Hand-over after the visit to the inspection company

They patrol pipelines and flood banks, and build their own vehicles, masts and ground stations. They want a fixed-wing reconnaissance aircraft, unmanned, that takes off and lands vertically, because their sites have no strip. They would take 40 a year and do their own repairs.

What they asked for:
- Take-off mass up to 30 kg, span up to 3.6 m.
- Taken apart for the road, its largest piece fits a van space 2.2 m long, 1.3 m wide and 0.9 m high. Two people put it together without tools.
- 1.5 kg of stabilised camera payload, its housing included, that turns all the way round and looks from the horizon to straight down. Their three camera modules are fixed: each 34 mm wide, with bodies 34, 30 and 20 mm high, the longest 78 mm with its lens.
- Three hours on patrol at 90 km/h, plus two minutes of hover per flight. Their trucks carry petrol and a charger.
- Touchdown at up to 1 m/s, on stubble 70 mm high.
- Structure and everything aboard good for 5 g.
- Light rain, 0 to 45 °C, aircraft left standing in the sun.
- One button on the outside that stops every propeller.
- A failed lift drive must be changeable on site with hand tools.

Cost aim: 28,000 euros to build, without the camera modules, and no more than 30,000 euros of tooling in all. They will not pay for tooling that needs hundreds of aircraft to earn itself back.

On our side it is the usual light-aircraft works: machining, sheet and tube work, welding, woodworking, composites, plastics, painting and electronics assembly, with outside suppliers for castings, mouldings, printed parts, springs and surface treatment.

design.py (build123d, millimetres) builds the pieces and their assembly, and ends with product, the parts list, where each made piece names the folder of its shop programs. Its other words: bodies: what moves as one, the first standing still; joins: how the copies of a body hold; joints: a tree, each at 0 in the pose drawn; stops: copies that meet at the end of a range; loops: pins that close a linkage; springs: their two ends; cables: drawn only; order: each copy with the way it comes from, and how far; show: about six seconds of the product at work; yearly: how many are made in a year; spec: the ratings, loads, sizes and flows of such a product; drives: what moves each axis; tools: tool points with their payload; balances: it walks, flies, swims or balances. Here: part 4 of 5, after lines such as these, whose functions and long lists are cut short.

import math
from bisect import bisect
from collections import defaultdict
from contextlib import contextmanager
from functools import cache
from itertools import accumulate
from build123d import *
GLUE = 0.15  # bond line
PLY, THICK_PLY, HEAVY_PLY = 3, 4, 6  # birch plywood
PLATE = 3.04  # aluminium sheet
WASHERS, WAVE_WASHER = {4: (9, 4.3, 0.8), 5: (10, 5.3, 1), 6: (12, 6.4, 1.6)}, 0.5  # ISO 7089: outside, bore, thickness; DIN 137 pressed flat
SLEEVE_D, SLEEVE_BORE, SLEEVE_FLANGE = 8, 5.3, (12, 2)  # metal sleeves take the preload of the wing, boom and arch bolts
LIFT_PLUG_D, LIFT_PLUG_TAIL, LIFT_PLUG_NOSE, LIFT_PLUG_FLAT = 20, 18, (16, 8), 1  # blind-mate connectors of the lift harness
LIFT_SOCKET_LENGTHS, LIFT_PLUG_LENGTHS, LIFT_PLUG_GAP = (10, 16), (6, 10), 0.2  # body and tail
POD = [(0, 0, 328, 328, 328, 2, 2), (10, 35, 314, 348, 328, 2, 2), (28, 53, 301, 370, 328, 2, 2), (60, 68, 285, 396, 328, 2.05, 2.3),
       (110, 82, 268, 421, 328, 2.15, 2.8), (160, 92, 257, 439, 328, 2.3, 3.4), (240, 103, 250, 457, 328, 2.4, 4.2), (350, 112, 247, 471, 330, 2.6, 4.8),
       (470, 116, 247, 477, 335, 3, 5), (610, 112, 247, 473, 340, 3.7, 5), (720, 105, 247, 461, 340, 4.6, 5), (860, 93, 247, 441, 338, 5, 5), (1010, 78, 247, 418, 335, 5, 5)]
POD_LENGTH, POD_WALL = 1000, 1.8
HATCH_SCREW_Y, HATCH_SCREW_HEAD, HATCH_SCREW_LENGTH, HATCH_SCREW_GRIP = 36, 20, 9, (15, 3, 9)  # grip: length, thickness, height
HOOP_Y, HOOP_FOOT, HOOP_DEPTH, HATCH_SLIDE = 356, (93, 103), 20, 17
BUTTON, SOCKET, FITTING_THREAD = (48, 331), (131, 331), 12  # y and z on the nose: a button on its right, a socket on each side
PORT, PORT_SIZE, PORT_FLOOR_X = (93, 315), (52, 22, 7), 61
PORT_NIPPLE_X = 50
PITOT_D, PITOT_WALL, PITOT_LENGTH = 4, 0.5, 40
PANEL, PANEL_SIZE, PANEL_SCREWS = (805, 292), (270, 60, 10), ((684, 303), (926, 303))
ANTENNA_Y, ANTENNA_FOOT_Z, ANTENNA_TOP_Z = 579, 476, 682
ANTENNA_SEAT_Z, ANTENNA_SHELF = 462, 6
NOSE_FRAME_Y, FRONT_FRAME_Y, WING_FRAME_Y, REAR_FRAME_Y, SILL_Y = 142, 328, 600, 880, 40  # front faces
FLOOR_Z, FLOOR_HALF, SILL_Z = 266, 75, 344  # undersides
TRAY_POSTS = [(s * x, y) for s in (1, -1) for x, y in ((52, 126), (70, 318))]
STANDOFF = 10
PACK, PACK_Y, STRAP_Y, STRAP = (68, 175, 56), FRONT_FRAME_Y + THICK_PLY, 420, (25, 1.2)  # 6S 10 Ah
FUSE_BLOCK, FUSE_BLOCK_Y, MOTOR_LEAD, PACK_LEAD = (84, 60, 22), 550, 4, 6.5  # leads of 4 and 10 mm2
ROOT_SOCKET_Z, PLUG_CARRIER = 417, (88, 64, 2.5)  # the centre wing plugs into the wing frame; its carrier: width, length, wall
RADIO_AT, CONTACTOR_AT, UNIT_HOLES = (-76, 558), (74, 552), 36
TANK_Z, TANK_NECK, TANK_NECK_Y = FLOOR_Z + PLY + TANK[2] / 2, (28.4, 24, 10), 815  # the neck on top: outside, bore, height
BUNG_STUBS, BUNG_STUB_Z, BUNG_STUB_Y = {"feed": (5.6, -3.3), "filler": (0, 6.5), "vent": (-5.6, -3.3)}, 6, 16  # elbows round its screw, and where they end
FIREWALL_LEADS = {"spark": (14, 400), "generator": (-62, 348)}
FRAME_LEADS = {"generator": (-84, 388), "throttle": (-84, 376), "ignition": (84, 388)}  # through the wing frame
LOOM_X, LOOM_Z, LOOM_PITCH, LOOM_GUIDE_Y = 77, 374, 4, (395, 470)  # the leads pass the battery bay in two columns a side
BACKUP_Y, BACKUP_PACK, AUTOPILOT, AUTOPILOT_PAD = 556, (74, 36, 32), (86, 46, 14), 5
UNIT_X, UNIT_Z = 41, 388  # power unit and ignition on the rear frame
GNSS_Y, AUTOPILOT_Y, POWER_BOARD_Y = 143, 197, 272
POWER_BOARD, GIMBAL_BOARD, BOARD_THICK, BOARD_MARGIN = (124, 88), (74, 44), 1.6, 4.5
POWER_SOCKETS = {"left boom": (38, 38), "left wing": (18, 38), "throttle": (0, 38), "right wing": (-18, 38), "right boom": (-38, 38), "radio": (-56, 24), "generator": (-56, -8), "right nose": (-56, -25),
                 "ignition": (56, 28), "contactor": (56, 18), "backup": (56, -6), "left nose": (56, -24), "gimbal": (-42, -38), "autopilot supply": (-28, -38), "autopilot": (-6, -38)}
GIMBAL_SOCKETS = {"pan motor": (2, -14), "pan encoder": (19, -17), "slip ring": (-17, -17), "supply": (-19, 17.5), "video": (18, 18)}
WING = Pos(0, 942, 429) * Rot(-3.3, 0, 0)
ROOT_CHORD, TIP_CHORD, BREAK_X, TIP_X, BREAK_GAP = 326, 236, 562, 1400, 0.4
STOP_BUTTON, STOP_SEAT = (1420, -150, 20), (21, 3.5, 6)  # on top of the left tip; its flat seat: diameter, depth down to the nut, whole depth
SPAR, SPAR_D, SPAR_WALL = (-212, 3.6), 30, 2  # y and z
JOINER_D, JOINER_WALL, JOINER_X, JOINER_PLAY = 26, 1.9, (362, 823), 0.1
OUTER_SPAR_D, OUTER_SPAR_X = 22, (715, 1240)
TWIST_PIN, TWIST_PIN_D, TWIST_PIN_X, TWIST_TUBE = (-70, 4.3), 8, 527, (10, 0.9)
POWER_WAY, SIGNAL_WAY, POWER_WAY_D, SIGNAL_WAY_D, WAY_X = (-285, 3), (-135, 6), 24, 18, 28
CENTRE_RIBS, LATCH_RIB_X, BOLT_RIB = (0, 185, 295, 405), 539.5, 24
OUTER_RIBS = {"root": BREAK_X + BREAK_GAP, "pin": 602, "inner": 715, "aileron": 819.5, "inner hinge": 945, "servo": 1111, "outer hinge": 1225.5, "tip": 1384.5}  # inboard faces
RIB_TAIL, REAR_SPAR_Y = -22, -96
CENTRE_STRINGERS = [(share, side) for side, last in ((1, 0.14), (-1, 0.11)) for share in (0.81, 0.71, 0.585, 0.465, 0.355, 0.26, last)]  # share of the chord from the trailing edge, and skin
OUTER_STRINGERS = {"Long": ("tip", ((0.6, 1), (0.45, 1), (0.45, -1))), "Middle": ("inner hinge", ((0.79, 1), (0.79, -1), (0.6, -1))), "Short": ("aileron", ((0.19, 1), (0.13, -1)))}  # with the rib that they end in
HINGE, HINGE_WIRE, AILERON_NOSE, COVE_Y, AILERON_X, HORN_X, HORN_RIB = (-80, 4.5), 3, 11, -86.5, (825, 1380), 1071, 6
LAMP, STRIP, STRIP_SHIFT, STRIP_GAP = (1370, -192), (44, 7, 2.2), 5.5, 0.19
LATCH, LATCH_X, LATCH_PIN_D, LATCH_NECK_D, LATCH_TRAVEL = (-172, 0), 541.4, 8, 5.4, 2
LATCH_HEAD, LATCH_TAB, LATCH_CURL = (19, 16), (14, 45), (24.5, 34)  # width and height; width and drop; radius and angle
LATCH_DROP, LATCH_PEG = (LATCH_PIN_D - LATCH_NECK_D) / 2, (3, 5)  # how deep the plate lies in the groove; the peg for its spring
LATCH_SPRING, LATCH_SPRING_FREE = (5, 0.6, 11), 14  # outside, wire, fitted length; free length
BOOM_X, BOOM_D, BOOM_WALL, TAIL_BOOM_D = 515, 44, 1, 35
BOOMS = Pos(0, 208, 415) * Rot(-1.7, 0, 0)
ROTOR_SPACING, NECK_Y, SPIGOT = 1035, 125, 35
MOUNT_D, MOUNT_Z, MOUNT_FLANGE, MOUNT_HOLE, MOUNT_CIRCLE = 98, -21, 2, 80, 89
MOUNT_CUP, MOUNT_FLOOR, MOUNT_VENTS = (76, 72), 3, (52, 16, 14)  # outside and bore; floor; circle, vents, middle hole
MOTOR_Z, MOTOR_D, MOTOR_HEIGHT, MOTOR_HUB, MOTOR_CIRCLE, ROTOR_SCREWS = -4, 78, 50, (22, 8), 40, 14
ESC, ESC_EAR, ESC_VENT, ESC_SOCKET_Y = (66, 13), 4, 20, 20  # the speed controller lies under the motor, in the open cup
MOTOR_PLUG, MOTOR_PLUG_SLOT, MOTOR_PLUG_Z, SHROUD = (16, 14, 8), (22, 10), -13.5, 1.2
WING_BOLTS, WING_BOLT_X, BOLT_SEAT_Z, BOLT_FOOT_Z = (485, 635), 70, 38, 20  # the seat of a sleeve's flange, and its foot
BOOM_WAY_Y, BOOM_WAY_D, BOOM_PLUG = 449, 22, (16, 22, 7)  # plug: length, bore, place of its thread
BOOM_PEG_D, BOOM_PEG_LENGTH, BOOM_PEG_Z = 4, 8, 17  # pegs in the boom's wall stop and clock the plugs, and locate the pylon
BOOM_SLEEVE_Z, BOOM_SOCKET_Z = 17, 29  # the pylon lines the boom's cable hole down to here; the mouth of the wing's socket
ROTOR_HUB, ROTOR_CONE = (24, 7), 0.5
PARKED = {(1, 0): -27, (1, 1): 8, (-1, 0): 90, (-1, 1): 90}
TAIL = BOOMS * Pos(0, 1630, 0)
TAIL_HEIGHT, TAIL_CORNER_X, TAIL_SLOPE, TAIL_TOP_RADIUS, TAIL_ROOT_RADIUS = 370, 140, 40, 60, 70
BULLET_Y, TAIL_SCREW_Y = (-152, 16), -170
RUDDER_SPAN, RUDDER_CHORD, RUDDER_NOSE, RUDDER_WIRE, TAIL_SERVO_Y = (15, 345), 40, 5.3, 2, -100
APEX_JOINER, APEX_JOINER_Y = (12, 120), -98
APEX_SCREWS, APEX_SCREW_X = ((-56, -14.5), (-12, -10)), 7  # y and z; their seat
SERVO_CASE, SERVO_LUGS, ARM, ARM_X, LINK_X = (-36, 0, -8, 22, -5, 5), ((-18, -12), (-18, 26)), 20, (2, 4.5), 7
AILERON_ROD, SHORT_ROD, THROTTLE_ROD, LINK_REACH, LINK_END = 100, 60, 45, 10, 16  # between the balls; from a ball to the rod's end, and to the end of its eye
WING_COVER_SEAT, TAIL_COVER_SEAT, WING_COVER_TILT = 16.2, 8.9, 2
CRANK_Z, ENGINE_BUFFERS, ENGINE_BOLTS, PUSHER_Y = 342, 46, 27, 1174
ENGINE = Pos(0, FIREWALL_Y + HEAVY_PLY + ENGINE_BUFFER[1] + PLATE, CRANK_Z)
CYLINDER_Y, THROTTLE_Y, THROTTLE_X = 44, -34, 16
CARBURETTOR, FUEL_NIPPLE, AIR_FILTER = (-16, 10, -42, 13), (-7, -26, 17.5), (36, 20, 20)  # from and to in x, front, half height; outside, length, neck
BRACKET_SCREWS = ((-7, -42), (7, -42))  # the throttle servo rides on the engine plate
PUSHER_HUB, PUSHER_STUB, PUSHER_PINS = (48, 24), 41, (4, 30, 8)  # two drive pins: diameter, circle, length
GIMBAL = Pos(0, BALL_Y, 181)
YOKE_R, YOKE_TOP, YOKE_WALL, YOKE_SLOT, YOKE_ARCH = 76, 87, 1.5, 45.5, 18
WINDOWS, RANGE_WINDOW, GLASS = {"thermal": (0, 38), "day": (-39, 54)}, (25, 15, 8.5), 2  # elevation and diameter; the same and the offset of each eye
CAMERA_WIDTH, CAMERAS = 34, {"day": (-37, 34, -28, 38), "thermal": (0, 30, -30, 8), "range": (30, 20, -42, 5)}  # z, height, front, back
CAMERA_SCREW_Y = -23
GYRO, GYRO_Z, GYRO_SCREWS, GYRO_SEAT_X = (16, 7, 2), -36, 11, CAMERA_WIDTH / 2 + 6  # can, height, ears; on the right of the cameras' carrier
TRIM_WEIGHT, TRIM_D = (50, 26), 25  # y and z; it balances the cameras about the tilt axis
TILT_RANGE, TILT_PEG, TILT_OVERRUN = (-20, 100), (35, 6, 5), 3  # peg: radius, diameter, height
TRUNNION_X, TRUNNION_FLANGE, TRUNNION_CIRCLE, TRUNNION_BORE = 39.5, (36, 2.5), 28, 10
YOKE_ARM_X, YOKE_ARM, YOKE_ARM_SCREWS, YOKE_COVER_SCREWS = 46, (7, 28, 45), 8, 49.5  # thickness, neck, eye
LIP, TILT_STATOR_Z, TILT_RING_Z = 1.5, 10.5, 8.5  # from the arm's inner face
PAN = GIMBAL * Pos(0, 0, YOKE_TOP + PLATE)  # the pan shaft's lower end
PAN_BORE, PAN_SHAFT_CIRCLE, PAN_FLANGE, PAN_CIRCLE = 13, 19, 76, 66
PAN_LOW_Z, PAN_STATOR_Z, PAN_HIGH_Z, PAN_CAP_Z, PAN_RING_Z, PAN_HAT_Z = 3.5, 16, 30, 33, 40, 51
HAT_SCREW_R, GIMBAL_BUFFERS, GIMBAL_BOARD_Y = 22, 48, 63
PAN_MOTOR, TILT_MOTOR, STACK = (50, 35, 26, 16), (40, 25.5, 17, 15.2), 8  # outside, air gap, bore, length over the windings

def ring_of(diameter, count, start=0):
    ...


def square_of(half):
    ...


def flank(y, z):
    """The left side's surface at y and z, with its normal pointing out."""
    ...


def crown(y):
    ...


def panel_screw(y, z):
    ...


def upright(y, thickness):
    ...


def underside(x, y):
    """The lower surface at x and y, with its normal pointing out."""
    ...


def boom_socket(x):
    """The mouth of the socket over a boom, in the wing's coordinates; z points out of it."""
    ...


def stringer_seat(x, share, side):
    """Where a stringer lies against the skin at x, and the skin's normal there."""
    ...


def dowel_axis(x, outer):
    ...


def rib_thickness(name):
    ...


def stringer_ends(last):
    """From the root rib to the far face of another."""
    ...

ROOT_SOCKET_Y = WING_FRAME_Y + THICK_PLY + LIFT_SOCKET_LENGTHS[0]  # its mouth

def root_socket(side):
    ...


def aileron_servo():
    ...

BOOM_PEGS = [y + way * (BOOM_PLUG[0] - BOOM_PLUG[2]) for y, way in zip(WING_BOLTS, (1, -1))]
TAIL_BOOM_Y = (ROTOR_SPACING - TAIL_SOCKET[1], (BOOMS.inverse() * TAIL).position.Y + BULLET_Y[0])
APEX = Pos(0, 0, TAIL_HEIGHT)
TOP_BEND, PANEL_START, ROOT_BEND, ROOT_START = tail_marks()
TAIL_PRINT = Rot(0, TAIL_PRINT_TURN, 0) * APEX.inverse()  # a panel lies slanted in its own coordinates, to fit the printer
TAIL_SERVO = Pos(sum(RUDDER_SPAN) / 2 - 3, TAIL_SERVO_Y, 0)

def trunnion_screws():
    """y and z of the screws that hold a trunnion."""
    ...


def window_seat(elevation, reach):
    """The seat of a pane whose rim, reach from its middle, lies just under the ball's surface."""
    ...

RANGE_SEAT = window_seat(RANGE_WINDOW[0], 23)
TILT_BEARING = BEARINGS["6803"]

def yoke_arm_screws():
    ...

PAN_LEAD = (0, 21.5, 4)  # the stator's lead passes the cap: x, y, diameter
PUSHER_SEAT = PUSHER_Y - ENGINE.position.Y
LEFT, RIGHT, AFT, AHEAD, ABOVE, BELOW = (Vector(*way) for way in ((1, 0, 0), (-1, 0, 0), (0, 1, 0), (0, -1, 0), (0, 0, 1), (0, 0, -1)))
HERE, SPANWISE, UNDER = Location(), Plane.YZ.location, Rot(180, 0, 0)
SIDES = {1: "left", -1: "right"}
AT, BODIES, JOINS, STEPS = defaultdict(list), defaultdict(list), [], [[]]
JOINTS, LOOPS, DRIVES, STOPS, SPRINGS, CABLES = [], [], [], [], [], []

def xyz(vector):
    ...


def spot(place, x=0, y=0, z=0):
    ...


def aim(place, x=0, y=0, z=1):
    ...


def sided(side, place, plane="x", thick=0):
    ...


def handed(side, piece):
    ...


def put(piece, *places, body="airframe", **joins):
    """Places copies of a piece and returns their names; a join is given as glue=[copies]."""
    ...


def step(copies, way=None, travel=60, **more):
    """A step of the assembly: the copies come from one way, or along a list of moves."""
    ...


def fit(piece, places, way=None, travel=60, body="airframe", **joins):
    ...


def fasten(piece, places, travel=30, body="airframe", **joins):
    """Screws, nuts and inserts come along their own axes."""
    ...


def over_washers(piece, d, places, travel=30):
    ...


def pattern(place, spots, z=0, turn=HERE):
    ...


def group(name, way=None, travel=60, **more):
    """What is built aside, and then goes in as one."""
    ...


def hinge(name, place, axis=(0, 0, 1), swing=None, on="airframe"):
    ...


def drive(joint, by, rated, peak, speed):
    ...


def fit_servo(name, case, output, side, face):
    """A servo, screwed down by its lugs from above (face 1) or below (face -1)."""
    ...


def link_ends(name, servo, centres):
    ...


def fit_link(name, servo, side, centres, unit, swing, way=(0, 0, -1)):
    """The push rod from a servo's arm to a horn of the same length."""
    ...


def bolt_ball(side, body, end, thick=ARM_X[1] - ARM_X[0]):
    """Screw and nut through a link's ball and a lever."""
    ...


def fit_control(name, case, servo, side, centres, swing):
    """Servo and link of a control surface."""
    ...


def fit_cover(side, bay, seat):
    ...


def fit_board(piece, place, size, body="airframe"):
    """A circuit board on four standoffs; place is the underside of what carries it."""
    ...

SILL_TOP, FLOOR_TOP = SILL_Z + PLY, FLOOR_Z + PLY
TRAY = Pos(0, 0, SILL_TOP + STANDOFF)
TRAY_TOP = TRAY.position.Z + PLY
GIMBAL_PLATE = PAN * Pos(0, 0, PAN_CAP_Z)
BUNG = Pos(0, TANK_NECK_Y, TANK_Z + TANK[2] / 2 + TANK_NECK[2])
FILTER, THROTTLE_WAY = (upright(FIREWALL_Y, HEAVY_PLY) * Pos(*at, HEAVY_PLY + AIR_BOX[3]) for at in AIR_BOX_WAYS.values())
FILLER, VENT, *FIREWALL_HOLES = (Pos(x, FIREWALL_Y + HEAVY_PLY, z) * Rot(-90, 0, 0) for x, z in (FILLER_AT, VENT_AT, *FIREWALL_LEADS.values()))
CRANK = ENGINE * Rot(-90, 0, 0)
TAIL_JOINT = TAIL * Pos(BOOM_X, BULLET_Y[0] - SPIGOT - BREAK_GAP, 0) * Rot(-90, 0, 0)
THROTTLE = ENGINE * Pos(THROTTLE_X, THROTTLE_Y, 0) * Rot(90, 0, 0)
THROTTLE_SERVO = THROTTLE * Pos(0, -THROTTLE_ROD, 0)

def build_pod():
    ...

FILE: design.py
def build_engine():
    """The engine is started on the ground, with a hand starter on the propeller's nut."""
    with group("engine", AFT, 120):
        fit("Engine plate", CRANK * Pos(0, 0, -PLATE) * Rot(0, 0, 180))
        head = ENGINE * Pos(0, CYLINDER_Y, 0)
        case, crank = put("Crankcase", ENGINE), put("Crankshaft", CRANK, body="pusher")
        step(case + crank + put("Cylinder", head) + put("Spark plug", head * Pos(0, 0, 97)) + put("Silencer", ENGINE) + put("Generator", CRANK) + put("Throttle lever", THROTTLE, body="throttle"), AFT)
        fasten("Cap screw M5x10", pattern(CRANK, square_of(ENGINE_BOLTS), -PLATE, UNDER))
        screws = [ENGINE * Pos(x, 0, z) * Rot(-90, 0, 0) for x, z in BRACKET_SCREWS]
        with group("throttle servo", BELOW):
            bracket = fit("Throttle bracket", THROTTLE_SERVO)
            fasten("Insert M3x6", [at * Pos(0, 0, -PLATE) for at in screws], press=bracket)
            servo = fit_servo("throttle servo", THROTTLE_SERVO, THROTTLE_SERVO, 1, 1)
        fasten("Button screw M3x8", screws, 15)
        fit_link("throttle", THROTTLE_SERVO, 1, THROTTLE_ROD, servo, 37.5, (1, 0, 0))
        for end in link_ends("throttle", THROTTLE_SERVO, THROTTLE_ROD):
            bolt_ball(1, *end)
        fit("Air filter", ENGINE * Pos(0, CARBURETTOR[2], 0) * Rot(90, 0, 0), AHEAD, 30, clamp=case)
    for side in SIDES:
        corners = [(side * ENGINE_BUFFERS, y) for y in (-ENGINE_BUFFERS, ENGINE_BUFFERS)]
        fit("Washer M6", pattern(CRANK, corners), [AFT * 3, LEFT * side * 80])
        fit("Bolt M6x10", pattern(CRANK, corners, WASHERS[6][2]), [AFT * 12, LEFT * side * 80])
    fit("Side panel", HERE, RIGHT)
    fasten("Button screw M3x6", [panel_screw(*at) for at in PANEL_SCREWS])
    hinge("pusher", CRANK)
    drive("pusher", case + crank, 3, 3.6, 48000)

def build_ball():
    """The ball with its cameras, between the yoke's arms."""
    with group("ball shell"):
        with group("ball face"):
            face = fit("Ball face", GIMBAL, body="tilt")
            for kind, (elevation, d) in WINDOWS.items():
                fasten(f"{kind.capitalize()} window", [GIMBAL * window_seat(elevation, d / 2)], body="tilt", glue=face)
            fasten("Range window", [GIMBAL * RANGE_SEAT * Pos(side * RANGE_WINDOW[2], 0, 0) for side in SIDES], body="tilt", glue=face)
            fit("Thermal camera", GIMBAL, AFT, 100, "tilt")
            fit("Day camera", GIMBAL, AFT, 100, "tilt")
            fit("Rangefinder", GIMBAL, AFT, 100, "tilt")
            fit("Trim weight", GIMBAL * Pos(0, *TRIM_WEIGHT) * SPANWISE, AFT, 60, "tilt")
            screws = [TRIM_WEIGHT, *((CAMERA_SCREW_Y, z) for z, *_ in CAMERAS.values())]
            fasten("Button screw M3x6", [sided(side, GIMBAL * Pos(CAMERA_WIDTH / 2 + 3.05, *at) * SPANWISE) for side in SIDES for at in screws], body="tilt")
            gyro = sided(-1, GIMBAL * Pos(GYRO_SEAT_X, 0, GYRO_Z) * SPANWISE)
            fasten("Gyro", [gyro], body="tilt")
            fasten("Tapping screw 2.2x6.5", pattern(gyro, ((-GYRO_SCREWS, 0), (GYRO_SCREWS, 0)), GYRO[2]), body="tilt")
        fit("Ball shell", GIMBAL, AFT, 150, "tilt", glue=face)  # a bead of silicone seals the seam round the face
    for side, trunnion_piece, arm_piece in ((1, "Motor trunnion", "Motor arm"), (-1, "Cable trunnion", "Encoder arm")):
        axle, arm = (sided(side, GIMBAL * Pos(x, 0, 0) * SPANWISE) for x in (TRUNNION_X, YOKE_ARM_X))
        out = aim(axle)
        shaft = fit(trunnion_piece, axle, out, 30, "tilt")
        fasten("Tapping screw 2.9x16", pattern(axle, trunnion_screws(), TRUNNION_FLANGE[1]), body="tilt")
        seat = fit(arm_piece, arm, out, 40, "pan")
        step(put("Tilt bearing inner", arm * Pos(0, 0, LIP), body="tilt", press=shaft) + put("Tilt bearing outer", arm * Pos(0, 0, LIP), body="pan", press=seat), out, 40)
        fit("Circlip", arm * Pos(0, 0, LIP + TILT_BEARING[3] + 0.05), out, 30, "tilt", snap=shaft)
        if side > 0:
            rotor = fit("Tilt rotor", arm * Pos(0, 0, TILT_STATOR_Z - 2), out, 30, "tilt", glue=shaft)
            drive("tilt", fit("Tilt stator", arm * Pos(0, 0, TILT_STATOR_Z), out, 30, "pan", glue=seat) + rotor, 0.1, 0.2, 120)
        else:
            step(put("Encoder ring", arm * Pos(0, 0, TILT_RING_Z), body="tilt", glue=shaft) + put("Encoder reader", arm * Pos(0, 0, YOKE_ARM[0] + 1) * Rot(0, 0, 180), body="pan", glue=seat), out, 30)


def build_gimbal():
    with group("gimbal", BELOW, 160):
        housing = fit("Pan housing", PAN)
        with group("pan shaft", ABOVE):
            shaft = fit("Pan shaft", PAN, body="pan")
            step(put("Lower pan bearing inner", PAN * Pos(0, 0, PAN_LOW_Z), body="pan", press=shaft) + put("Lower pan bearing outer", PAN * Pos(0, 0, PAN_LOW_Z), press=housing), BELOW, 20)
            rotor = fit("Pan rotor", PAN * Pos(0, 0, PAN_STATOR_Z - 2), ABOVE, 40, "pan", glue=shaft)
            step(put("Upper pan bearing inner", PAN * Pos(0, 0, PAN_HIGH_Z), body="pan", press=shaft) + (upper := put("Upper pan bearing outer", PAN * Pos(0, 0, PAN_HIGH_Z))), ABOVE, 30)
        drive("pan", fit("Pan stator", PAN * Pos(0, 0, PAN_STATOR_Z), ABOVE, glue=housing) + rotor, 0.25, 0.4, 120)
        fit("Pan cap", PAN, ABOVE, 30, press=upper)
        fasten("Cap screw M3x8", pattern(PAN, ring_of(PAN_CIRCLE, 4, 45), PAN_CAP_Z))
        ring = PAN * Pos(0, 0, PAN_RING_Z)
        fit("Encoder ring", ring, ABOVE, 20, "pan", glue=shaft)
        cap = fit("Sensor cap", PAN, ABOVE, 30)
        fit("Encoder reader", ring, AHEAD, 20, glue=cap)
        fasten("Cap screw M3x20", pattern(PAN, ((-HAT_SCREW_R, 0), (HAT_SCREW_R, 0)), PAN_HAT_Z - 2))
        step(put("Slip ring case", PAN * Pos(0, 0, PAN_HAT_Z), glue=cap) + put("Slip ring rotor", PAN * Pos(0, 0, PAN_HAT_Z), body="pan", glue=shaft), ABOVE, 30)
        plate = GIMBAL * Pos(0, 0, YOKE_TOP)
        with group("yoke plate", BELOW, 20):
            fit("Yoke plate", plate, body="pan")
            fasten("Yoke grommet", [plate * Pos(0, 0, PLATE)], body="pan")
        fasten("Cap screw M2.5x8", pattern(plate, ring_of(PAN_SHAFT_CIRCLE, 4, 45), 0, UNDER), body="pan")
        with group("ball", BELOW):
            build_ball()
        fasten("Button screw M3x10", pattern(plate, yoke_arm_screws(), PLATE), body="pan")
        for side in SIDES:
            fit("Yoke cover", sided(side, GIMBAL, "y"), LEFT * side, 90, "pan")
        fasten("Tapping screw 2.9x9.5", pattern(plate, square_of(YOKE_COVER_SCREWS), PLATE), body="pan")
    fasten("Button screw M3x10", pattern(GIMBAL_PLATE, ring_of(PAN_CIRCLE, 4), PLATE))
    hinge("pan", PAN)
    hinge("tilt", GIMBAL, (1, 0, 0), list(TILT_RANGE), on="pan")


def build_tray():
    with group("tray", ABOVE, 120):
        tray = fit("Tray", TRAY)
        fit_board("Power board", TRAY * Pos(0, POWER_BOARD_Y, 0), POWER_BOARD)
        fit("Satellite receiver", Pos(0, GNSS_Y, TRAY_TOP), ABOVE, glue=tray)  # this, the pad and the autopilot stick by tape that peels off
        pad = fit("Autopilot pad", Pos(0, AUTOPILOT_Y, TRAY_TOP), ABOVE, glue=tray)
        fit("Autopilot", Pos(0, AUTOPILOT_Y, TRAY_TOP + AUTOPILOT_PAD), ABOVE, glue=pad)
    fasten("Button screw M3x6", pattern(TRAY, TRAY_POSTS, PLY))


def along_span(side, x, at=(0, 0), thick=0):
    """The place of a rib, or of what runs along the span, from its inboard end."""
    return sided(side, WING * Pos(x, *at) * SPANWISE, "z", thick) if thick else sided(side, WING * Pos(x, *at) * SPANWISE)


def between(side, start, end, up):
    """The place of a stick in the wing, with its y toward up."""
    way = end - start
    return sided(side, WING * Plane(origin=start, x_dir=up.cross(way), z_dir=way).location)


def fit_stringer(piece, side, ends, line, ribs):
    (start, normal), (end, _) = (stringer_seat(x, *line) for x in ends)
    place = between(side, start, end, normal)
    return fit(piece, place, aim(place, 0, 1, 0), 20, glue=ribs)


def fit_outer_stringers(side, skin_side, ribs):
    return [name for kind, (last, lines) in OUTER_STRINGERS.items() for line in lines if line[1] == skin_side
            for name in fit_stringer(f"{kind} stringer", side, stringer_ends(last), line, [ribs[rib][0] for rib, x in OUTER_RIBS.items() if x <= OUTER_RIBS[last]])]


def wing_bolts(*xs):
    return pattern(BOOMS, [(x, y) for x in xs for y in WING_BOLTS], BOLT_SEAT_Z)


def bolt_through_wing(places):
    """The bolts draw their sleeves down on metal, so no plastic lies under their preload."""
    over_washers("Cap screw M5x30", 5, [at * Pos(0, 0, SLEEVE_FLANGE[1]) for at in places], 70)


def build_latch(side, rib):
    name, place = f"{SIDES[side]} latch", along_span(side, LATCH_X, LATCH)
    up, seat = aim(WING), place * Pos(0, LATCH_HEAD[1] / 2 - LATCH_DROP, PLATE / 2) * Rot(-90, 0, 0)
    with group(name, LEFT * side):
        case = fit("Latch case", place, glue=rib)
        with group(f"{name} plate", RIGHT * side, 20):
            plate = fit("Latch plate", place, body=name)
            spring = fit("Latch spring", seat, up, 15)
    JOINTS.append({"name": name, "type": "slide", "on": "airframe", "moves": name, "at": xyz(place.position), "axis": xyz(up), "range": [0, LATCH_TRAVEL]})
    STOPS.extend({"joint": name, "at": at, "between": plate + case} for at in (0, LATCH_TRAVEL))
    SPRINGS.append({"copy": spring[0], "from": [name, xyz(seat.position)], "to": ["airframe", xyz(spot(seat, z=LATCH_SPRING[2]))]})
    return case, plate


def build_centre_wing():
    plates = {}
    with group("centre wing", [AFT * 8, Vector(0, 72, 12), ABOVE * 120]):
        spar = fit("Main spar", along_span(1, -BREAK_X, SPAR))
        ribs = fit("Centre rib", along_span(1, -PLY / 2), LEFT, 600, glue=spar)
        pin_tube = fit("Twist tube", along_span(1, -BREAK_X, TWIST_PIN), LEFT, 600, glue=ribs)
        tubes = spar + pin_tube
        for side in SIDES:
            for x in sorted((*CENTRE_RIBS[1:], WING_BOLT_X, BOOM_X)):
                piece, place = ("Centre rib", along_span(side, x - PLY / 2, thick=PLY)) if x in CENTRE_RIBS else ("Bolt rib", WING * Pos(side * x, 0, 0))
                ribs += fit(piece, place, LEFT * side, BREAK_X + 20 - x, glue=tubes)
            fasten("Lift socket", [WING * boom_socket(side * BOOM_X)], glue=ribs[-1:])
            fasten("Wing sleeve", wing_bolts(side * BOOM_X), 50, glue=ribs[-1:])
            latch_rib = fit("Latch rib", along_span(side, LATCH_RIB_X - PLY / 2, thick=PLY), LEFT * side, glue=tubes)
            case, plates[side] = build_latch(side, latch_rib)
            end = fit("End rib", along_span(side, BREAK_X - HEAVY_PLY, thick=HEAVY_PLY), LEFT * side, glue=tubes + case)
            fit("Joint socket", along_span(side, BREAK_X, SIGNAL_WAY), LEFT * side, glue=end)
            ribs += latch_rib + end
        frame = ribs + fit("Centre dowel", WING * Pos(dowel_axis(-BREAK_X, False)) * SPANWISE, aim(WING, 0, -1, 0), 30, glue=ribs)
        full_ribs = [rib for rib in ribs if not rib.startswith("Bolt")]
        sticks = {face: [fit_stringer("Centre stringer", 1, (-BREAK_X, BREAK_X), line, full_ribs)[0] for line in CENTRE_STRINGERS if line[1] == face] for face in SIDES}
        lower = fit("Centre lower skin", WING, aim(WING, z=-1), 90, glue=frame + sticks[-1])
        fit("Centre upper skin", WING, aim(WING), glue=frame + sticks[1] + lower)
        with group("plug carrier", BELOW):
            carrier = fit("Plug carrier", HERE, glue=lower)
            fit("Lift plug", [root_socket(side) for side in SIDES], AHEAD, 30, glue=carrier)
    fasten("Wing sleeve", wing_bolts(WING_BOLT_X, -WING_BOLT_X), 70)  # rails and pylons are bedded to the wing with filled resin, on release film
    bolt_through_wing(wing_bolts(WING_BOLT_X, -WING_BOLT_X))
    return plates


def motor_pods(side):
    boom = BOOMS * Pos(side * BOOM_X, 0, 0)
    return boom, boom * Pos(0, ROTOR_SPACING, 0) * Rot(0, 0, 180)


def rotor_name(side, rear):
    return f"{'rear' if rear else 'front'} {SIDES[side]} rotor"


def rotor_place(side, rear):
    return BOOMS * Pos(side * BOOM_X, rear * ROTOR_SPACING, MOTOR_Z) * Rot(0, 0, PARKED[side, rear])


def build_motor_pod(side, rear, boom):
    pod, name = motor_pods(side)[rear], rotor_name(side, rear)
    with group(f"{name} pod", aim(pod, 0, -1, 0)):
        shell = fit("Rear pod" if rear else "Front pod", pod, glue=boom)
        fasten("Insert M3x4", pattern(pod, ring_of(MOUNT_CIRCLE, 4, 45), MOUNT_Z, UNDER), press=shell)
        with group(f"{name} motor", aim(pod, z=-1), 100):
            fit("Motor mount", pod)
            foot = pod * Pos(0, 0, MOTOR_Z)
            base, bell = put("Motor base", foot), put("Motor bell", rotor_place(side, rear), body=name)
            step(base + put("Motor windings", foot) + bell, aim(pod))
            controller = fit("Speed controller", foot * Pos(0, 0, -MOUNT_FLOOR), aim(pod, z=-1), 30)
            fasten("Cap screw M4x12", pattern(foot, ring_of(MOTOR_CIRCLE, 4, 45), -MOUNT_FLOOR - ESC_EAR, UNDER))
            fit("Motor plug", pod * Pos(0, ESC_SOCKET_Y, MOTOR_PLUG_Z), aim(pod, 0, 1, 0), 40, press=controller)
        fasten("Button screw M3x6", pattern(pod, ring_of(MOUNT_CIRCLE, 4, 45), MOUNT_Z - MOUNT_FLANGE, UNDER))
    hinge(name, foot)
    drive(name, base + bell, 1.8, 3.2, 39000)
    return shell


def build_boom(side):
    front, _ = motor_pods(side)
    aft = aim(front, 0, 1, 0)
    with group(f"{SIDES[side]} boom", aim(front, z=-1), 100):
        boom = fit("Boom", front)
        fasten("Boom peg", pattern(front, [(0, y) for y in BOOM_PEGS], BOOM_PEG_Z), glue=boom)
        for y, turn, way in zip(WING_BOLTS, (180, 0), (-aft, aft)):
            fit("Boom plug", front * Pos(0, y, 0) * Rot(0, 0, turn) * Rot(90, 0, 0) * Pos(0, 0, -BOOM_PLUG[2]), way, 400, glue=boom)
        pylon = fit("Pylon", front, aim(front), glue=boom)
        fit("Lift plug", WING * boom_socket(side * BOOM_X), aim(front), 30, glue=pylon)
        build_motor_pod(side, 0, boom)
        rear_pod, joint = build_motor_pod(side, 1, boom), sided(side, TAIL_JOINT)
        with group(f"{SIDES[side]} tail boom", aft, 80):
            tail_boom = fit("Tail boom", front * Pos(0, TAIL_BOOM_Y[1], 0) * Rot(90, 0, 0), glue=rear_pod)
            fit("Joint socket", joint, aft, 80, glue=fit("Tail bulkhead", joint * Pos(0, 0, -HEAVY_PLY), aft, glue=tail_boom))
    bolt_through_wing(wing_bolts(side * BOOM_X))


def build_tail_half(side, joiner):
    name, panel = f"{SIDES[side]} ruddervator", TAIL * PANEL_START
    down = aim(sided(side, panel, "y"), 1, 0, 0)
    with group(f"{SIDES[side]} tail", LEFT * side, 80):
        half = fit(handed(side, "tail panel"), sided(side, TAIL * TAIL_PRINT.inverse()), glue=joiner)
        middle = sided(side, panel * Pos(sum(RUDDER_SPAN) / 2, -RUDDER_CHORD, 0))
        fit("Horn", middle, aim(middle, z=-1), 30, name, glue=fit("Ruddervator", middle, aim(TAIL, 0, 1, 0), body=name))
        fit("Rudder wire", sided(side, panel * Pos(3.5, -RUDDER_CHORD, 0) * SPANWISE), down, 380, glue=half)
        with group(f"{SIDES[side]} tail root", down):
            root = fit(handed(side, "tail root"), TAIL, glue=half)
            fasten("Insert M3x4", [TAIL * Pos(side * BOOM_X, TAIL_SCREW_Y, TAIL_BOOM_D / 2 - BOOM_WALL - 0.3)], press=root)
            fit("Joint plug", sided(side, TAIL_JOINT), aim(TAIL, 0, -1, 0), 30, glue=root)
        servo = panel * TAIL_SERVO
        fit_control(name, servo, servo, side, SHORT_ROD, 25)
        fit_cover(side, servo, TAIL_COVER_SEAT)
    return half


def build_tail():
    with group("tail", aim(TAIL, 0, 1, 0)):
        joiner = fit("Apex joiner", TAIL * APEX * Pos(-APEX_JOINER[1] / 2, APEX_JOINER_Y, 0) * SPANWISE)
        build_tail_half(-1, joiner + build_tail_half(1, joiner))
        fit("Apex fairing", TAIL * APEX, aim(TAIL, z=-1))
        fasten("Tapping screw 2.2x6.5", [sided(side, TAIL * APEX * Pos(APEX_SCREW_X, *at) * SPANWISE) for side in SIDES for at in APEX_SCREWS], 20)
    fasten("Button screw M3x6", pattern(TAIL, [(side * BOOM_X, TAIL_SCREW_Y) for side in SIDES], TAIL_BOOM_D / 2))


def build_outer_wing(side, latch_plate):
    name, out, up = f"{SIDES[side]} aileron", LEFT * side, aim(WING)
    with group(f"{SIDES[side]} wing", out, 220, aside={latch_plate[0]: xyz(up * LATCH_DROP)}):
        joiner = fit("Joiner", along_span(side, JOINER_X[0], SPAR))
        spar = fit("Outer spar", along_span(side, OUTER_SPAR_X[0], SPAR), out, 130, glue=joiner)
        ribs = {}
        for rib, x in OUTER_RIBS.items():
            carrier = [] if rib == "tip" else joiner if x < JOINER_X[1] else spar
            ribs[rib] = fit(f"{rib.capitalize()} rib", along_span(side, x, thick=rib_thickness(rib)), out, 1420 - x, glue=carrier)
            if rib == "pin":
                fit("Twist pin", along_span(side, TWIST_PIN_X, TWIST_PIN), -out, 100, glue=ribs["root"] + ribs["pin"])
                fit("Latch pin", along_span(side, LATCH_X, LATCH), -out, 100, glue=ribs["root"] + ribs["pin"])
                fit("Joint plug", along_span(side, BREAK_X, SIGNAL_WAY), -out, 30, glue=ribs["root"])
            if rib == "outer hinge":
                rear = fit("Rear spar", sided(side, WING * upright(REAR_SPAR_Y, PLY), "z", PLY), up, glue=sum(ribs.values(), []))
        frame = sum(ribs.values(), rear)
        JOINS.append([*ribs["tip"], *rear, "glue"])
        nose = between(side, *(dowel_axis(x, True) for x in stringer_ends("tip")), ABOVE)
        frame += fit("Outer dowel", nose, aim(WING, 0, -1, 0), 30, glue=sum(ribs.values(), []))
        sticks = fit_outer_stringers(side, -1, ribs)
        lower = fit(handed(side, "lower skin"), WING, -up, glue=frame + sticks)
        fit(handed(side, "servo tray"), WING, up, glue=lower)
        fit("Lamp", lamp := sided(side, WING * underside(*LAMP)), aim(lamp), glue=lower)
        fit("Latch strip", sided(side, WING * underside(BREAK_X + STRIP_SHIFT, LATCH[0]) * Pos(0, 0, STRIP_GAP), "y"), -up, glue=lower)
        sticks = fit_outer_stringers(side, 1, ribs)
        skins = lower + fit(handed(side, "upper skin"), WING, up, glue=frame + sticks + lower)
        with group(name, aim(WING, 0, 1, 0)):
            horn_rib = fit("Aileron joint", WING * Pos(side * HORN_X, *HINGE), body=name)
            fit("Horn", WING * Pos(side * HORN_X, *HINGE), -up, 30, name, glue=horn_rib)
            for piece, end, way in (("Inner aileron", AILERON_X[0], -1), ("Outer aileron", AILERON_X[1], 1)):
                fit(piece, WING * Pos(side * (end + HORN_X + way * HORN_RIB / 2) / 2, *HINGE), out * way, 20, name, glue=horn_rib)
        fit("Aileron wire", along_span(side, OUTER_RIBS["aileron"], HINGE), out, 600, glue=ribs["aileron"] + ribs["tip"])
        if side > 0:
            with group("left tip", out):
                tip, seat = fit("Left tip", WING, glue=skins), WING * Pos(*STOP_BUTTON)
                fit("Panel nut M12", seat * Pos(0, 0, -STOP_SEAT[1]) * UNDER, [up * -6, RIGHT * 80], glue=tip)
                fasten("Stop button", [seat])
        else:
            fit("Right tip", WING, out, glue=skins)
        servo = WING * aileron_servo()
        bay = servo * Rot(WING_COVER_TILT, 0, 0)
        fit_control(name, bay, servo, side, AILERON_ROD, 20)
        fit_cover(side, bay, WING_COVER_SEAT)


def build_for_flight():
    for side, rear in PARKED:
        name, hub = rotor_name(side, rear), rotor_place(side, rear) * Pos(0, 0, MOTOR_HEIGHT + MOTOR_HUB[1])
        fit("Clockwise rotor" if (side > 0) != rear else "Anticlockwise rotor", hub, aim(hub), 30, name)
        fasten("Button screw M4x12", pattern(hub, ((0, -ROTOR_SCREWS / 2), (0, ROTOR_SCREWS / 2)), ROTOR_HUB[1]), body=name)
    hub = Pos(0, PUSHER_Y + PUSHER_HUB[1], CRANK_Z)
    fit("Pusher", hub * Rot(90, 0, 0) * Rot(0, 0, 90), AFT, body="pusher")
    fit("Propeller washer", hub * Rot(-90, 0, 0), AFT, body="pusher")
    fasten("Lock nut M10", [hub * Rot(-90, 0, 0) * Pos(0, 0, 3)], body="pusher")
    packs = [fit("Lift pack", Pos(side * PACK[0] / 2, PACK_Y + PACK[1] / 2, FLOOR_TOP), ABOVE, 220)[0] for side in SIDES]
    step(put("Battery strap", Pos(0, STRAP_Y, FLOOR_Z), tie=[*packs, "Battery floor-1"]), in_place="tied")
    with group("hatch", [AHEAD * HATCH_SLIDE, ABOVE * 150]):
        hatch = fit("Hatch", HERE)
        fit("Hatch tongue", HERE, BELOW, glue=hatch)
        fit("Hatch hoop", upright(HOOP_Y, PLY), BELOW, 140, glue=hatch)
        step(put("Hatch seal", HERE, glue=hatch), in_place="wound")
    seat = crown(HATCH_SCREW_Y).location * Pos(0, 0, GLUE)
    fasten("Wave washer M4", [seat])
    fasten("Hatch screw", [seat * Pos(0, 0, WAVE_WASHER)])


def build_aircraft():
    build_pod()
    build_engine()
    build_gimbal()
    build_tray()
    latch_plates = build_centre_wing()
    for side in SIDES:
        build_boom(side)
    build_tail()
    for side in SIDES:
        build_outer_wing(side, latch_plates[side])
    build_for_flight()


build_aircraft()


# ---------------------------------------------------------------- harness

RED, BLACK, SIGNAL, HOSE = "red silicone", "black silicone", "grey plastic", "yellow plastic hose"  # single cores, sheathed leads of several cores, and hose


def cable(d, finish, *corners):
    """Straight runs from corner to corner, with round bends; a body's name holds for the corners after it."""
    body, points = "airframe", []
    for corner in corners:
        if isinstance(corner, str):
            body = corner
        else:
            points.append((body, Vector(corner)))
    ways = [(b - a).normalized() for (_, a), (_, b) in zip(points, points[1:])]
    through = [(*points[0], ways[0])]
    for (body, corner), before, after in zip(points[1:], ways, ways[1:]):
        reach = 3.1 * d * math.tan(math.radians(before.get_angle(after)) / 2) + 0.2
        through += [(body, corner - before * reach, before), (body, corner + after * reach, after)]
    CABLES.append({"d": d, "finish": finish, "through": [[body, xyz(at), xyz(way)] for body, at, way in (*through, (*points[-1], ways[-1]))]})


def from_board(socket, rise=24, dx=0):
    x, y = POWER_SOCKETS[socket]
    return [(x + dx, POWER_BOARD_Y + y, TRAY_TOP + STANDOFF + BOARD_THICK + z) for z in (0, rise)]


def loom(side, lane, end=512):
    """A lane beside the battery bay."""
    return [(side * (LOOM_X + LOOM_PITCH * (lane % 2)), y, LOOM_Z + LOOM_PITCH * (lane // 2)) for y in (328, end)]


def spots(place, *points, side=1):
    return [spot(place, side * x, y, z) for x, y, z in points]


ROOT_SOCKET_BACK, ROOT_PLUG_BACK = ROOT_SOCKET_Y - sum(LIFT_SOCKET_LENGTHS), ROOT_SOCKET_Y + LIFT_PLUG_GAP + sum(LIFT_PLUG_LENGTHS)


def into_root(side, lane, rise):
    """From a lane beside the battery bay into the back of the wing frame's socket, outside the lift leads."""
    return [*loom(side, lane), *((side * (WAY_X + 6.4), y, ROOT_SOCKET_Z + rise) for y in (562, ROOT_SOCKET_BACK))]


def through_wing(side, aft, out):
    """A lane from the root plug up into the wing, and along it to the socket over the boom."""
    y, z = POWER_WAY[0] + aft, POWER_WAY[1] + out
    below = spot(WING, side * (WAY_X - out), y, -28)
    ends = [(below.X, at, ROOT_SOCKET_Z - aft) for at in (ROOT_PLUG_BACK, below.Y)]
    return [*ends, *spots(WING, (WAY_X - out, y, z), (BOOM_X - math.sqrt(LIFT_PLUG_TAIL ** 2 / 4 - aft ** 2), y, z), side=side)]


def into_boom(side, aft, out):
    """A lane from the pylon's plug down into the boom."""
    return [spot(BOOMS, side * (BOOM_X + out), BOOM_WAY_Y + aft, z) for z in (BOOM_SOCKET_Z - LIFT_PLUG_GAP - sum(LIFT_PLUG_LENGTHS), 0)]


def onto_motor_plug(x):
    """With a loop of slack, so that the motor comes out on its lead."""
    return (x, 140, 0), (x, 112, -9), (x, 86, 3), (x, 62, MOTOR_PLUG_Z), (x, ESC_SOCKET_Y + MOTOR_PLUG[1], MOTOR_PLUG_Z)


def wire_lift_drives(side):
    vent = -MOUNT_VENTS[0] / 2
    for rear, pod in enumerate(motor_pods(side)):
        way = 2 * rear - 1
        for pole, finish in ((1, RED), (-1, BLACK)):
            x, y, z = side * (WAY_X - 2.6 * pole), FUSE_BLOCK_Y + 21 + 2.6 * way, ROOT_SOCKET_Z - 2.6 * way
            cable(MOTOR_LEAD, finish, (x, y, SILL_TOP + FUSE_BLOCK[2]), (x, y, z), (x, ROOT_SOCKET_BACK, z))
            cable(MOTOR_LEAD, finish, *through_wing(side, 2.6 * way, 2.6 * pole))
            cable(MOTOR_LEAD, finish, *into_boom(side, 2.6 * way, 2.6 * pole), *spots(pod, (2.6 * pole, 190, 0), *onto_motor_plug(4.5 * pole), side=-way * side))
        cable(2, SIGNAL, *from_board(f"{SIDES[side]} boom", 26, side * (5 * rear - 6)), *into_root(side, 6 + rear, 2.2 * rear - 4))
        cable(2, SIGNAL, *through_wing(side, 7 * way, 0))
        cable(2, SIGNAL, *into_boom(side, 6.5 * way, 0), *spots(pod, (0, 300, 5), *onto_motor_plug(0)))
        for x in (-3, 0, 3):
            cable(3, BLACK, *spots(pod, (x, vent, MOTOR_Z + 10), (x, vent, -15), (x, vent + math.sqrt(ESC_VENT ** 2 / 4 - x ** 2), -15)))


def wire_servos(side):
    name, (y, z), tap = SIDES[side], SIGNAL_WAY, TAIL_SERVO_Y + 16
    rear_pod, bend = motor_pods(side)[1], ROOT_START * Pos(0, 0, -TAIL_ROOT_RADIUS) * Rot(0, (TAIL_SLOPE - 90) / 2, 0) * Pos(0, 0, TAIL_ROOT_RADIUS)
    to_tail = [spot(TAIL * place, y=tap) for place in (Pos(BOOM_X, 0, 0), ROOT_START, bend, ROOT_BEND, PANEL_START * Pos(TAIL_SERVO.position.X, 0, 0))]
    joint = sided(side, TAIL_JOINT)
    cable(2.5, SIGNAL, *from_board(f"{name} boom", 30, side * 5), *into_root(side, 8, 0.6))
    cable(2.5, SIGNAL, *through_wing(side, 0, 7))
    cable(2.5, SIGNAL, *into_boom(side, 0, 7 * side), *spots(rear_pod, (-7, 300, 2), (0, 150, 11), (0, 110, 12.5), (0, 62, 12), (34, 36, 10), (48.5, 0, 10), (36, -30, 8), (14, -43, 3), (0, -62, 0)), spot(joint, z=-18))
    cable(2.5, SIGNAL, spot(joint, z=16), *((side * at.X, at.Y, at.Z) for at in to_tail))
    cable(3, SIGNAL, *from_board(f"{name} wing", 42), *into_root(side, 9, 3.5))
    cable(3, SIGNAL, *((side * (WAY_X + 6.4), aft, ROOT_SOCKET_Z - 3) for aft in (ROOT_PLUG_BACK, 690)), *spots(WING, (WAY_X, y, -25), (WAY_X, y, z), (BREAK_X - 18, y, z), side=side))
    servo = aileron_servo() * Rot(WING_COVER_TILT, 0, 0)
    cable(2.5, SIGNAL, *spots(WING, (BREAK_X + 16, y - 2, z), (960, y - 2, z), *(tuple(spot(servo, x, 16, 0)) for x in (-75, SERVO_CASE[0])), side=side))
    lamp = underside(*LAMP)
    cable(2, SIGNAL, *spots(WING, (BREAK_X + 16, y + 2, z), (1260, y + 2, z), tuple(spot(lamp, -30, 0, -14)), *(tuple(spot(lamp, 0, 0, z)) for z in (-14, -5)), side=side))
    if side > 0:  # the stop button
        x, at, top = STOP_BUTTON
        cable(2, SIGNAL, *spots(WING, (BREAK_X + 16, y, z - 3.5), (TIP_X - 8, y, z - 3.5), (x, at, top - 25), (x, at, top - 16)))


def wire_nose(side):
    for at, length, dx in ((BUTTON, 16, -2), (SOCKET, 14, 2))[side > 0:]:
        seat = sided(side, flank(*at).location)
        riser = 100 + dx * 3
        cable(2.5, BLACK, *spots(seat, (0, 0, -length), (0, 0, -length - 14)), *spots(HERE, (22, riser, 330), (22, riser, 366), (52 + dx, 140, 394), side=side), *reversed(from_board(f"{SIDES[side]} nose", 24, side * dx)))
    cable(5, HOSE, *spots(HERE, (PORT_NIPPLE_X, *PORT), (31, *PORT), (31, PORT[0], 372), (33, 130, 372), (33, AUTOPILOT_Y - AUTOPILOT[1] / 2, 372), side=side))  # static pressure


def wire_lift_supply():
    plug, top, (cx, cy) = PACK_Y + PACK[1] - 14, FLOOR_TOP + PACK[2] + 10, CONTACTOR_AT
    cable(PACK_LEAD, RED, (28, plug, top), (28, plug, top + 22), (-28, plug, top + 22), (-28, plug, top))
    cable(PACK_LEAD, RED, (40, plug, top), (40, plug, 360), (66, plug + 18, 360), (66, cy - 27, 360))
    cable(PACK_LEAD, RED, (cx + 2, cy - 7, SILL_TOP + 24), (cx + 2, cy - 7, 392), (33, cy - 7, 392), (33, cy - 7, SILL_TOP + FUSE_BLOCK[2]))
    cable(PACK_LEAD, BLACK, (-37, plug, top), (-37, plug, 358), (-37, FUSE_BLOCK_Y - FUSE_BLOCK[1] / 2, 358))
    cable(2, SIGNAL, *from_board("contactor", 22), *loom(1, 3, 494), (86, 510, 360), (86, cy - 27, 360))
    cable(2, SIGNAL, (AUTOPILOT[0] / 2, AUTOPILOT_Y + 10, 372), (LOOM_X - 4, AUTOPILOT_Y + 10, 372), (LOOM_X + 9, 296, 384), (LOOM_X, 345, LOOM_Z + LOOM_PITCH), loom(1, 2, 494)[1], (78, 510, 360), (78, cy - 27, 360))  # lift current and voltage


def wire_engine():
    aft, (spark_x, spark_z), (lead_x, _) = REAR_FRAME_Y + THICK_PLY, *FIREWALL_LEADS.values()
    past_frame = lambda lead: [(FRAME_LEADS[lead][0], y, FRAME_LEADS[lead][1]) for y in (570, 620)]
    cable(3, SIGNAL, *from_board("generator"), *loom(-1, 5), *past_frame("generator"), (-80, 720, 348), (-78, 856, 348), (-60, 868, 348), (-60, aft + 11, 348), (-60, aft + 11, UNIT_Z - 23))
    cable(2.5, SIGNAL, *from_board("throttle", 20), *loom(-1, 4), *past_frame("throttle"), (-81, 720, 340), (-78, 858, 340), (-42, 866, 340), (-42, 895, 340), *spots(THROTTLE_WAY, (0, 0, 22), (0, 0, -10)),
          *spots(THROTTLE_SERVO, (SERVO_CASE[0] - 8.5, 0, 18), (SERVO_CASE[0] - 8.5, 14, 0), (SERVO_CASE[0], 14, 0)))
    cable(2.5, SIGNAL, *from_board("ignition"), *loom(1, 5), *past_frame("ignition"), (80, 720, 346), (78, 856, 346), (64, 868, 346), (64, aft + 11, 346), (64, aft + 11, UNIT_Z - 20))
    cable(4, BLACK, *spots(ENGINE, (-26, 120, 4.7), (-26, 104, 4.7), (lead_x, 70, 4.7), (lead_x, -60, 4.7)), (-50, 930, UNIT_Z), (-50, aft + 22, UNIT_Z))
    cable(2.5, SIGNAL, *spots(ENGINE, (-16.5, 96, 9), (-34, 96, 9), (lead_x, 70, 8.2), (lead_x, -52, 8.2)), (-42, 938, 392), (52, 938, 388), (52, aft + 22, 388))  # ignition pickup
    cable(5, BLACK, (24, aft + 22, spark_z), (24, 930, spark_z), (spark_x, 960, spark_z), (spark_x, POD_LENGTH + 17, spark_z), *spots(ENGINE, (6, -1, 110), (0, CYLINDER_Y - 8.5, 110)))
    over_frame = lambda name, end: spots(BUNG, *((BUNG_STUBS[name][0], y, BUNG_STUB_Z) for y in (BUNG_STUB_Y, end - TANK_NECK_Y)))
    x, y, z = FUEL_NIPPLE
    cable(5, HOSE, *over_frame("feed", 912), spot(FILTER, z=38), spot(FILTER, z=22))
    cable(5, HOSE, spot(FILTER, z=-6), spot(FILTER, z=-18), *spots(ENGINE, (x, y - 7, z), FUEL_NIPPLE))
    cable(5, HOSE, *over_frame("filler", 922), (-12, 926, 345), spot(FILLER, z=-50), spot(FILLER, z=-16))
    cable(5, HOSE, *over_frame("vent", 916), (-28, 916, 300), spot(VENT, z=-40), spot(VENT, z=-16))

def wire_avionics():
    ry, front = RADIO_AT[1], AUTOPILOT_Y - AUTOPILOT[1] / 2
    for lane, finish in enumerate((RED, BLACK)):  # down beside the left pack, and under the sill
        x, down, end, z = PACK[0] + 3.5, 484 + 6 * lane, BACKUP_Y + 6 * lane - 3, 291 + 4 * lane
        cable(2.5, finish, *from_board("backup", dx=3 * lane - 1.5), *loom(1, lane, down), (x, down, 352), (x, down, z), (x, end, z), (BACKUP_PACK[0] / 2, end, z))
    cable(3, SIGNAL, *from_board("radio"), *loom(-1, 1, 484), (-86, 508, 357), (-86, ry - 34, 357))
    cable(3, BLACK, (0, ANTENNA_Y, ANTENNA_SEAT_Z - 12), (0, ANTENNA_Y, 434), (-58, 552, 428), (-58, 552, SILL_TOP + 20))
    cable(6, HOSE, (0, PITOT_LENGTH + 0.5, POD[0][4]), (0, 100, POD[0][4]), (0, 100, 386), (0, AUTOPILOT_Y - 19, 386))  # pitot pressure
    cable(2.5, SIGNAL, (25, GNSS_Y, TRAY_TOP + 5), (39, GNSS_Y, TRAY_TOP + 5), (39, front - 8, TRAY_TOP + 12), (39, front, TRAY_TOP + 12))
    for socket, d, x in (("autopilot supply", 2.5, -33), ("autopilot", 3, -25)):
        cable(d, SIGNAL, *from_board(socket), (x, AUTOPILOT_Y + 14, 395.6), (x, AUTOPILOT_Y + 14, TRAY_TOP + AUTOPILOT_PAD + AUTOPILOT[2]))


def wire_gimbal():
    board = GIMBAL_PLATE * Pos(0, GIMBAL_BOARD_Y, PLATE + STANDOFF + BOARD_THICK)
    onto = lambda socket, rise=12: spots(board, (*GIMBAL_SOCKETS[socket], rise), (*GIMBAL_SOCKETS[socket], 0))
    down_to = lambda socket, rise, dx=0: spots(board, *((GIMBAL_SOCKETS[socket][0] + dx, 19, z) for z in (rise, 0)))
    for dx, finish in ((-3, RED), (0, BLACK), (3, SIGNAL)):
        cable(2.5, finish, *from_board("gimbal", 52, dx), *down_to("supply", 105, dx))
    cable(3, SIGNAL, *reversed(down_to("video", 60)), (-10, 327, 378), (-58, 326, 374), (-LOOM_X, 345, LOOM_Z), loom(-1, 0, 484)[1], (-76, 508, 357), (-76, RADIO_AT[1] - 34, 357))
    x, y, _ = PAN_LEAD
    cable(2, BLACK, *spots(PAN, (x, y, PAN_STATOR_Z + STACK + 4), (x, y, 41), (x, 35.5, 41), (x, 35.5, 60)), *onto("pan motor"))
    cable(2, SIGNAL, *spots(PAN, (0, -25, 42), (0, -34, 42), (26, -26, 44), (34, 0, 50), (30, 30, 60)), *onto("pan encoder"))
    cable(3, SIGNAL, *spots(PAN, (0, 0, PAN_HAT_Z + 13), (0, 0, PAN_HAT_Z + 24)), *onto("slip ring", 27))
    down = lambda x, y: ["pan", spot(PAN, x, y, PAN_HAT_Z - 16), spot(GIMBAL, x, y, YOKE_TOP - 6.5)]
    stator_end = YOKE_ARM_X + TILT_STATOR_Z + STACK + 1.8
    cable(2, BLACK, *down(2, 0.5), *spots(GIMBAL, (40, 19, 81.5), (60, 19, 66), (stator_end, 0, 36), (stator_end, 0, TILT_MOTOR[0] / 2 - 1.6)))
    cable(2, SIGNAL, *down(-0.5, 2), *spots(GIMBAL, (-40, 19, 81.5), (-60, 19, 66), (-56.5, 0, 42), (-56.5, 0, 25)))
    cable(3, SIGNAL, *down(-1.6, -0.8), *spots(GIMBAL, (-40, -19, 81.5), (-62, -19, 64), (-69, 1.3, 22), (-69, 1.3, 0)), "tilt", spot(GIMBAL, -CAMERA_WIDTH / 2, 1.3))
    gyro_x = -GYRO_SEAT_X - GYRO[1] / 2
    cable(2, SIGNAL, *down(1.2, -2.2), *spots(GIMBAL, (-39, -22, 81.5), (-61, -22, 64), (-69, -1.3, 22), (-69, -1.3, 0)), "tilt", *spots(GIMBAL, (gyro_x, -1.3, 0), (gyro_x, -1.3, GYRO_Z + GYRO[0] / 2)))
    for z, end in ((8, [(0, 22, 30), (0, CAMERAS["range"][3], 30)]), (-8, [(0, 22, -20)])):
        for x in (-1.5, 1.5):
            cable(2, SIGNAL, "tilt", *spots(GIMBAL * Pos(x, 0, 0), (0, CAMERAS["thermal"][3], z), (0, 22, z), *end))


# Rails
#   44 V, 90 A in hover and 230 A for seconds: two 6S packs in series, anti-spark plugs, 10 mm2 through the fused contactor to the covered fuse block; from its 60 A fuses a 4 mm2 pair to each of the four 80 A speed
#     controllers, over blind-mate connectors at the wing's root and at each boom, and three phases on to its motor.
#   24 V, 7 A and 10 A for seconds: generator and power unit, 5S backup pack (fused in its lead, and kept charged) or either ground socket, each through a fuse and a diode of its own on the power board.
#     Every branch has its own fuse, so a short takes out that branch only: the contactor, the gimbal board, and five converters.
#   8 V, 5 A, twice: each side's aileron and ruddervator servo, 2.4 A each at their peak, with a fuse each.
#   8 V, 3 A: the ignition, and behind a fuse the throttle servo.
#   12 V, 3 A: the radio, and behind a fuse each the lamps.
#   5 V, 3 A: autopilot, and through it the satellite receiver; pitot and static hoses reach its air data sensors.
# The autopilot's pulses pass the power board to the speed controllers and servos, and its two serial lines to the radio and the gimbal board.
# The gimbal board drives both frameless motors, and reads both encoders and the gyro on the cameras' carrier; tilt motor, tilt encoder, gyro and cameras hang on the slip ring, and the video goes on from the board to the radio.
# The contactor reports the lift current and voltage to the autopilot; a pickup on the crankcase times the ignition.
# Fuel runs from the tank through the filter to the carburettor's pump. The hoses leave the tank at its top, above the fuel; it is filled and breathes outside the firewall, on the side away from the silencer.
# Only leads with the same pin-out share a kind of plug, so none fits a socket where it would do harm.
# The button on the left tip is the stop: one pole opens the contactor, the other the ignition; its four cores share the left wing's lead. The one on the nose switches the backup pack. The autopilot stops the engine by pulling a relay, so a dead coil leaves it running.
for harness_side in SIDES:
    wire_lift_drives(harness_side)
    wire_servos(harness_side)
    wire_nose(harness_side)
wire_lift_supply()
wire_engine()
wire_avionics()
wire_gimbal()


# ---------------------------------------------------------------- parts list

GREY, SAND, DARK = "#a9abb2 paint", "#b4b2a3 paint", "#1c1c1e plastic"
MADE = [("ABS", GREY, "Left shell, Right shell, Hatch, Centre upper skin, Centre lower skin, Left upper skin, Left lower skin, Right upper skin, Right lower skin"),
        ("plywood", "plywood", "Nose frame, Front frame, Wing frame, Rear frame, Firewall, Sill, Hatch hoop, Gimbal deck, Battery floor, Tank floor, Battery rail, Tank rail, Battery stop, Tray, Tail bulkhead, Centre rib, Latch rib, End rib, "
                               "Root rib, Pin rib, Inner rib, Aileron rib, Inner hinge rib, Servo rib, Outer hinge rib, Tip rib, Rear spar"),
        ("PA12", GREY, "Left port, Right port, Side panel, Collar, Left tip, Right tip, Inner aileron, Outer aileron, Aileron joint, Pylon, Front pod, Rear pod, Left tail panel, Right tail panel, "
                       "Left tail root, Right tail root, Ruddervator, Apex fairing"),
        ("PA12", SAND, "Yoke cover, Ball shell"),
        ("PA12", DARK, "Left servo cover, Right servo cover, Horn, Latch strip, Foot, Ball face, Front arch pad, Rear arch pad"),
        ("PA12", "white plastic", "Hatch tongue, Latch post, Pitot block, Front panel lug, Rear panel lug, Antenna bracket, Left rail, Right rail, Front arch block, Rear arch block, Throttle bracket, Bolt rib, "
                                  "Left servo tray, Right servo tray, Latch case, Sensor cap, Loom guide, Front lip, Rear lip, Keel strip, Air box, Plug carrier"),
        ("spruce", "spruce", "Centre stringer, Long stringer, Middle stringer, Short stringer, Centre dowel, Outer dowel"),
        ("aluminium 6061-T6", GREY, "Boom, Tail boom"),
        ("aluminium 7075-T6", GREY, "Front arch, Rear arch"),
        ("aluminium 6061-T6", "aluminium", "Twist tube, Apex joiner, Pitot tube, Boom plug, Motor mount, Engine plate, Gimbal plate, Yoke plate, Motor arm, Encoder arm, Pan housing, Pan cap"),
        ("aluminium 7075-T6", "aluminium", "Main spar, Joiner, Outer spar, Pan shaft, Motor trunnion, Cable trunnion, Wing sleeve, Arch sleeve"),
        ("aluminium 6061-T6", "black anodised aluminium", "Latch plate"),
        ("stainless steel 303", "stainless steel", "Latch pin, Hatch screw, Anchor nut"),
        ("stainless steel 304", "stainless steel", "Aileron wire, Rudder wire, Latch spring"),
        ("brass C360", "brass", "Trim weight"),
        ("HDPE", "white plastic", "Tank"),
        ("rubber", "black rubber", "Sole"),
        ("foam", "black rubber", "Autopilot pad, Battery pad"),
        ("FR4", "green plastic", "Power board, Gimbal board")]
PITCH = {2: 0.4, 3: 0.5, 4: 0.7, 5: 0.8, 6: 1, 8: 1, 10: 1.5, 12: 1}


def thread(d, start, end, male=False):
    return {"male": male, "d": d, "pitch": PITCH[d], "from": xyz(start), "to": xyz(end)}


def tapped(d, points, z0, z1):
    return [thread(d, (x, y, z0), (x, y, z1)) for x, y in points]


def unit(name, material, finish, grams, threads=()):
    return {"bought": name, "material": material, "finish": finish, "grams": grams, **({"threads": list(threads)} if threads else {})}


def camera_threads(kind):
    z, half = CAMERAS[kind][0], CAMERA_WIDTH / 2
    return [thread(3, (side * half, CAMERA_SCREW_Y, z), (side * (half - 5), CAMERA_SCREW_Y, z)) for side in SIDES]


def buffer_threads(size, top):
    _, high, d, stud = size
    return [thread(d, (0, 0, 0), (0, 0, -stud), True), thread(d, (0, 0, high), (0, 0, high + top), top > 0)]


FITTING_THREADS = [thread(FITTING_THREAD, (0, 0, -10), (0, 0, 0), True)]
ALU, BLACK_ALU = ("aluminium", "aluminium"), ("aluminium", "black anodised aluminium")
UNIT_THREADS = tapped(3, ((0, -UNIT_HOLES / 2), (0, UNIT_HOLES / 2)), 0, 6)
LIFT_MOTOR, PETROL_ENGINE = "brushless outrunner motor 78 x 50, 170 rpm/V, 44 V 2500 W", "single-cylinder two-stroke aero motor, petrol, 35 cc 2.6 kW, with carburettor, silencer and 250 W generator"
SERVO, BALL_LINK, ENCODER, SLIP_RING = "thin wing servo 8 V, 1.1 N m, steel gears, plug-in lead", "ball link M3 with 2 mm ball bore", "absolute magnetic ring encoder 30 x 17, 17 bit, 5 V", "capsule slip ring 13 mm, 18 ways, 2 A"
BOUGHT = {
    "Motor base": unit(LIFT_MOTOR, *BLACK_ALU, 90, tapped(4, ring_of(MOTOR_CIRCLE, 4, 45), 0, 6)),
    "Motor windings": unit(LIFT_MOTOR, "copper", "copper", 290),
    "Motor bell": unit(LIFT_MOTOR, *ALU, 190, tapped(4, ((0, -ROTOR_SCREWS / 2), (0, ROTOR_SCREWS / 2)), MOTOR_HEIGHT + MOTOR_HUB[1], MOTOR_HEIGHT)),
    "Speed controller": unit("round brushless speed controller 44 V 80 A with propeller lock, sealed and finned, to go under a motor with four M4 on a 40 circle", *BLACK_ALU, 95),
    "Motor plug": unit("keyed plug 16 x 8, 2 poles 60 A and 2 signal poles", "PA6", DARK, 5),
    "Lift socket": unit("keyed blind-mate socket 20 mm, 4 poles 60 A and 16 signal poles", "PA6", DARK, 14),
    "Lift plug": unit("keyed blind-mate plug 20 mm, 4 poles 60 A and 16 signal poles", "PA6", DARK, 12),
    "Fuse block": unit("covered distribution block 58 V 250 A with four 60 A fuses and a return bar", "PA6", DARK, 130, UNIT_THREADS),
    "Clockwise rotor": unit("carbon propeller 22 x 7.4, clockwise", "carbon fibre", DARK, 50),
    "Anticlockwise rotor": unit("carbon propeller 22 x 7.4, anticlockwise", "carbon fibre", DARK, 50),
    "Pusher": unit("three-blade pusher propeller 18 x 10", "beech", "white paint", 110),
    "Propeller washer": unit("propeller washer 40 x 10", *ALU, 9),
    "Crankcase": unit(PETROL_ENGINE, *ALU, 520, [thread(5, (x, 0, z), (x, 8, z)) for x, z in square_of(ENGINE_BOLTS)]),
    "Crankshaft": unit(PETROL_ENGINE, "steel", "aluminium", 430, [thread(10, (0, 0, PUSHER_SEAT + PUSHER_STUB), (0, 0, PUSHER_SEAT + 20), True)]),
    "Cylinder": unit(PETROL_ENGINE, "aluminium", "#a8281e paint", 330),
    "Spark plug": unit(PETROL_ENGINE, "steel", DARK, 30),
    "Silencer": unit(PETROL_ENGINE, "aluminium", SAND, 280),
    "Generator": unit(PETROL_ENGINE, "copper", "copper", 260),
    "Throttle lever": unit(PETROL_ENGINE, "steel", "zinc steel", 5),
    "Ignition": unit("electronic ignition module 8 V 5 W", *ALU, 110, UNIT_THREADS),
    "Power unit": unit("generator rectifier and regulator 24 V 250 W", *BLACK_ALU, 130, UNIT_THREADS),
    "Contactor": unit("solid-state battery contactor 60 V 250 A with current sensor and fuse, 9 to 36 V control", *BLACK_ALU, 110, UNIT_THREADS),
    "Radio": unit("command and video radio 12 V 10 W", *BLACK_ALU, 110, UNIT_THREADS),
    "Autopilot": unit("autopilot 5 V 3 W with inertial and air data sensors", "ABS", DARK, 80),
    "Satellite receiver": unit("satellite receiver with compass 5 V 0.5 W", "ABS", DARK, 35),
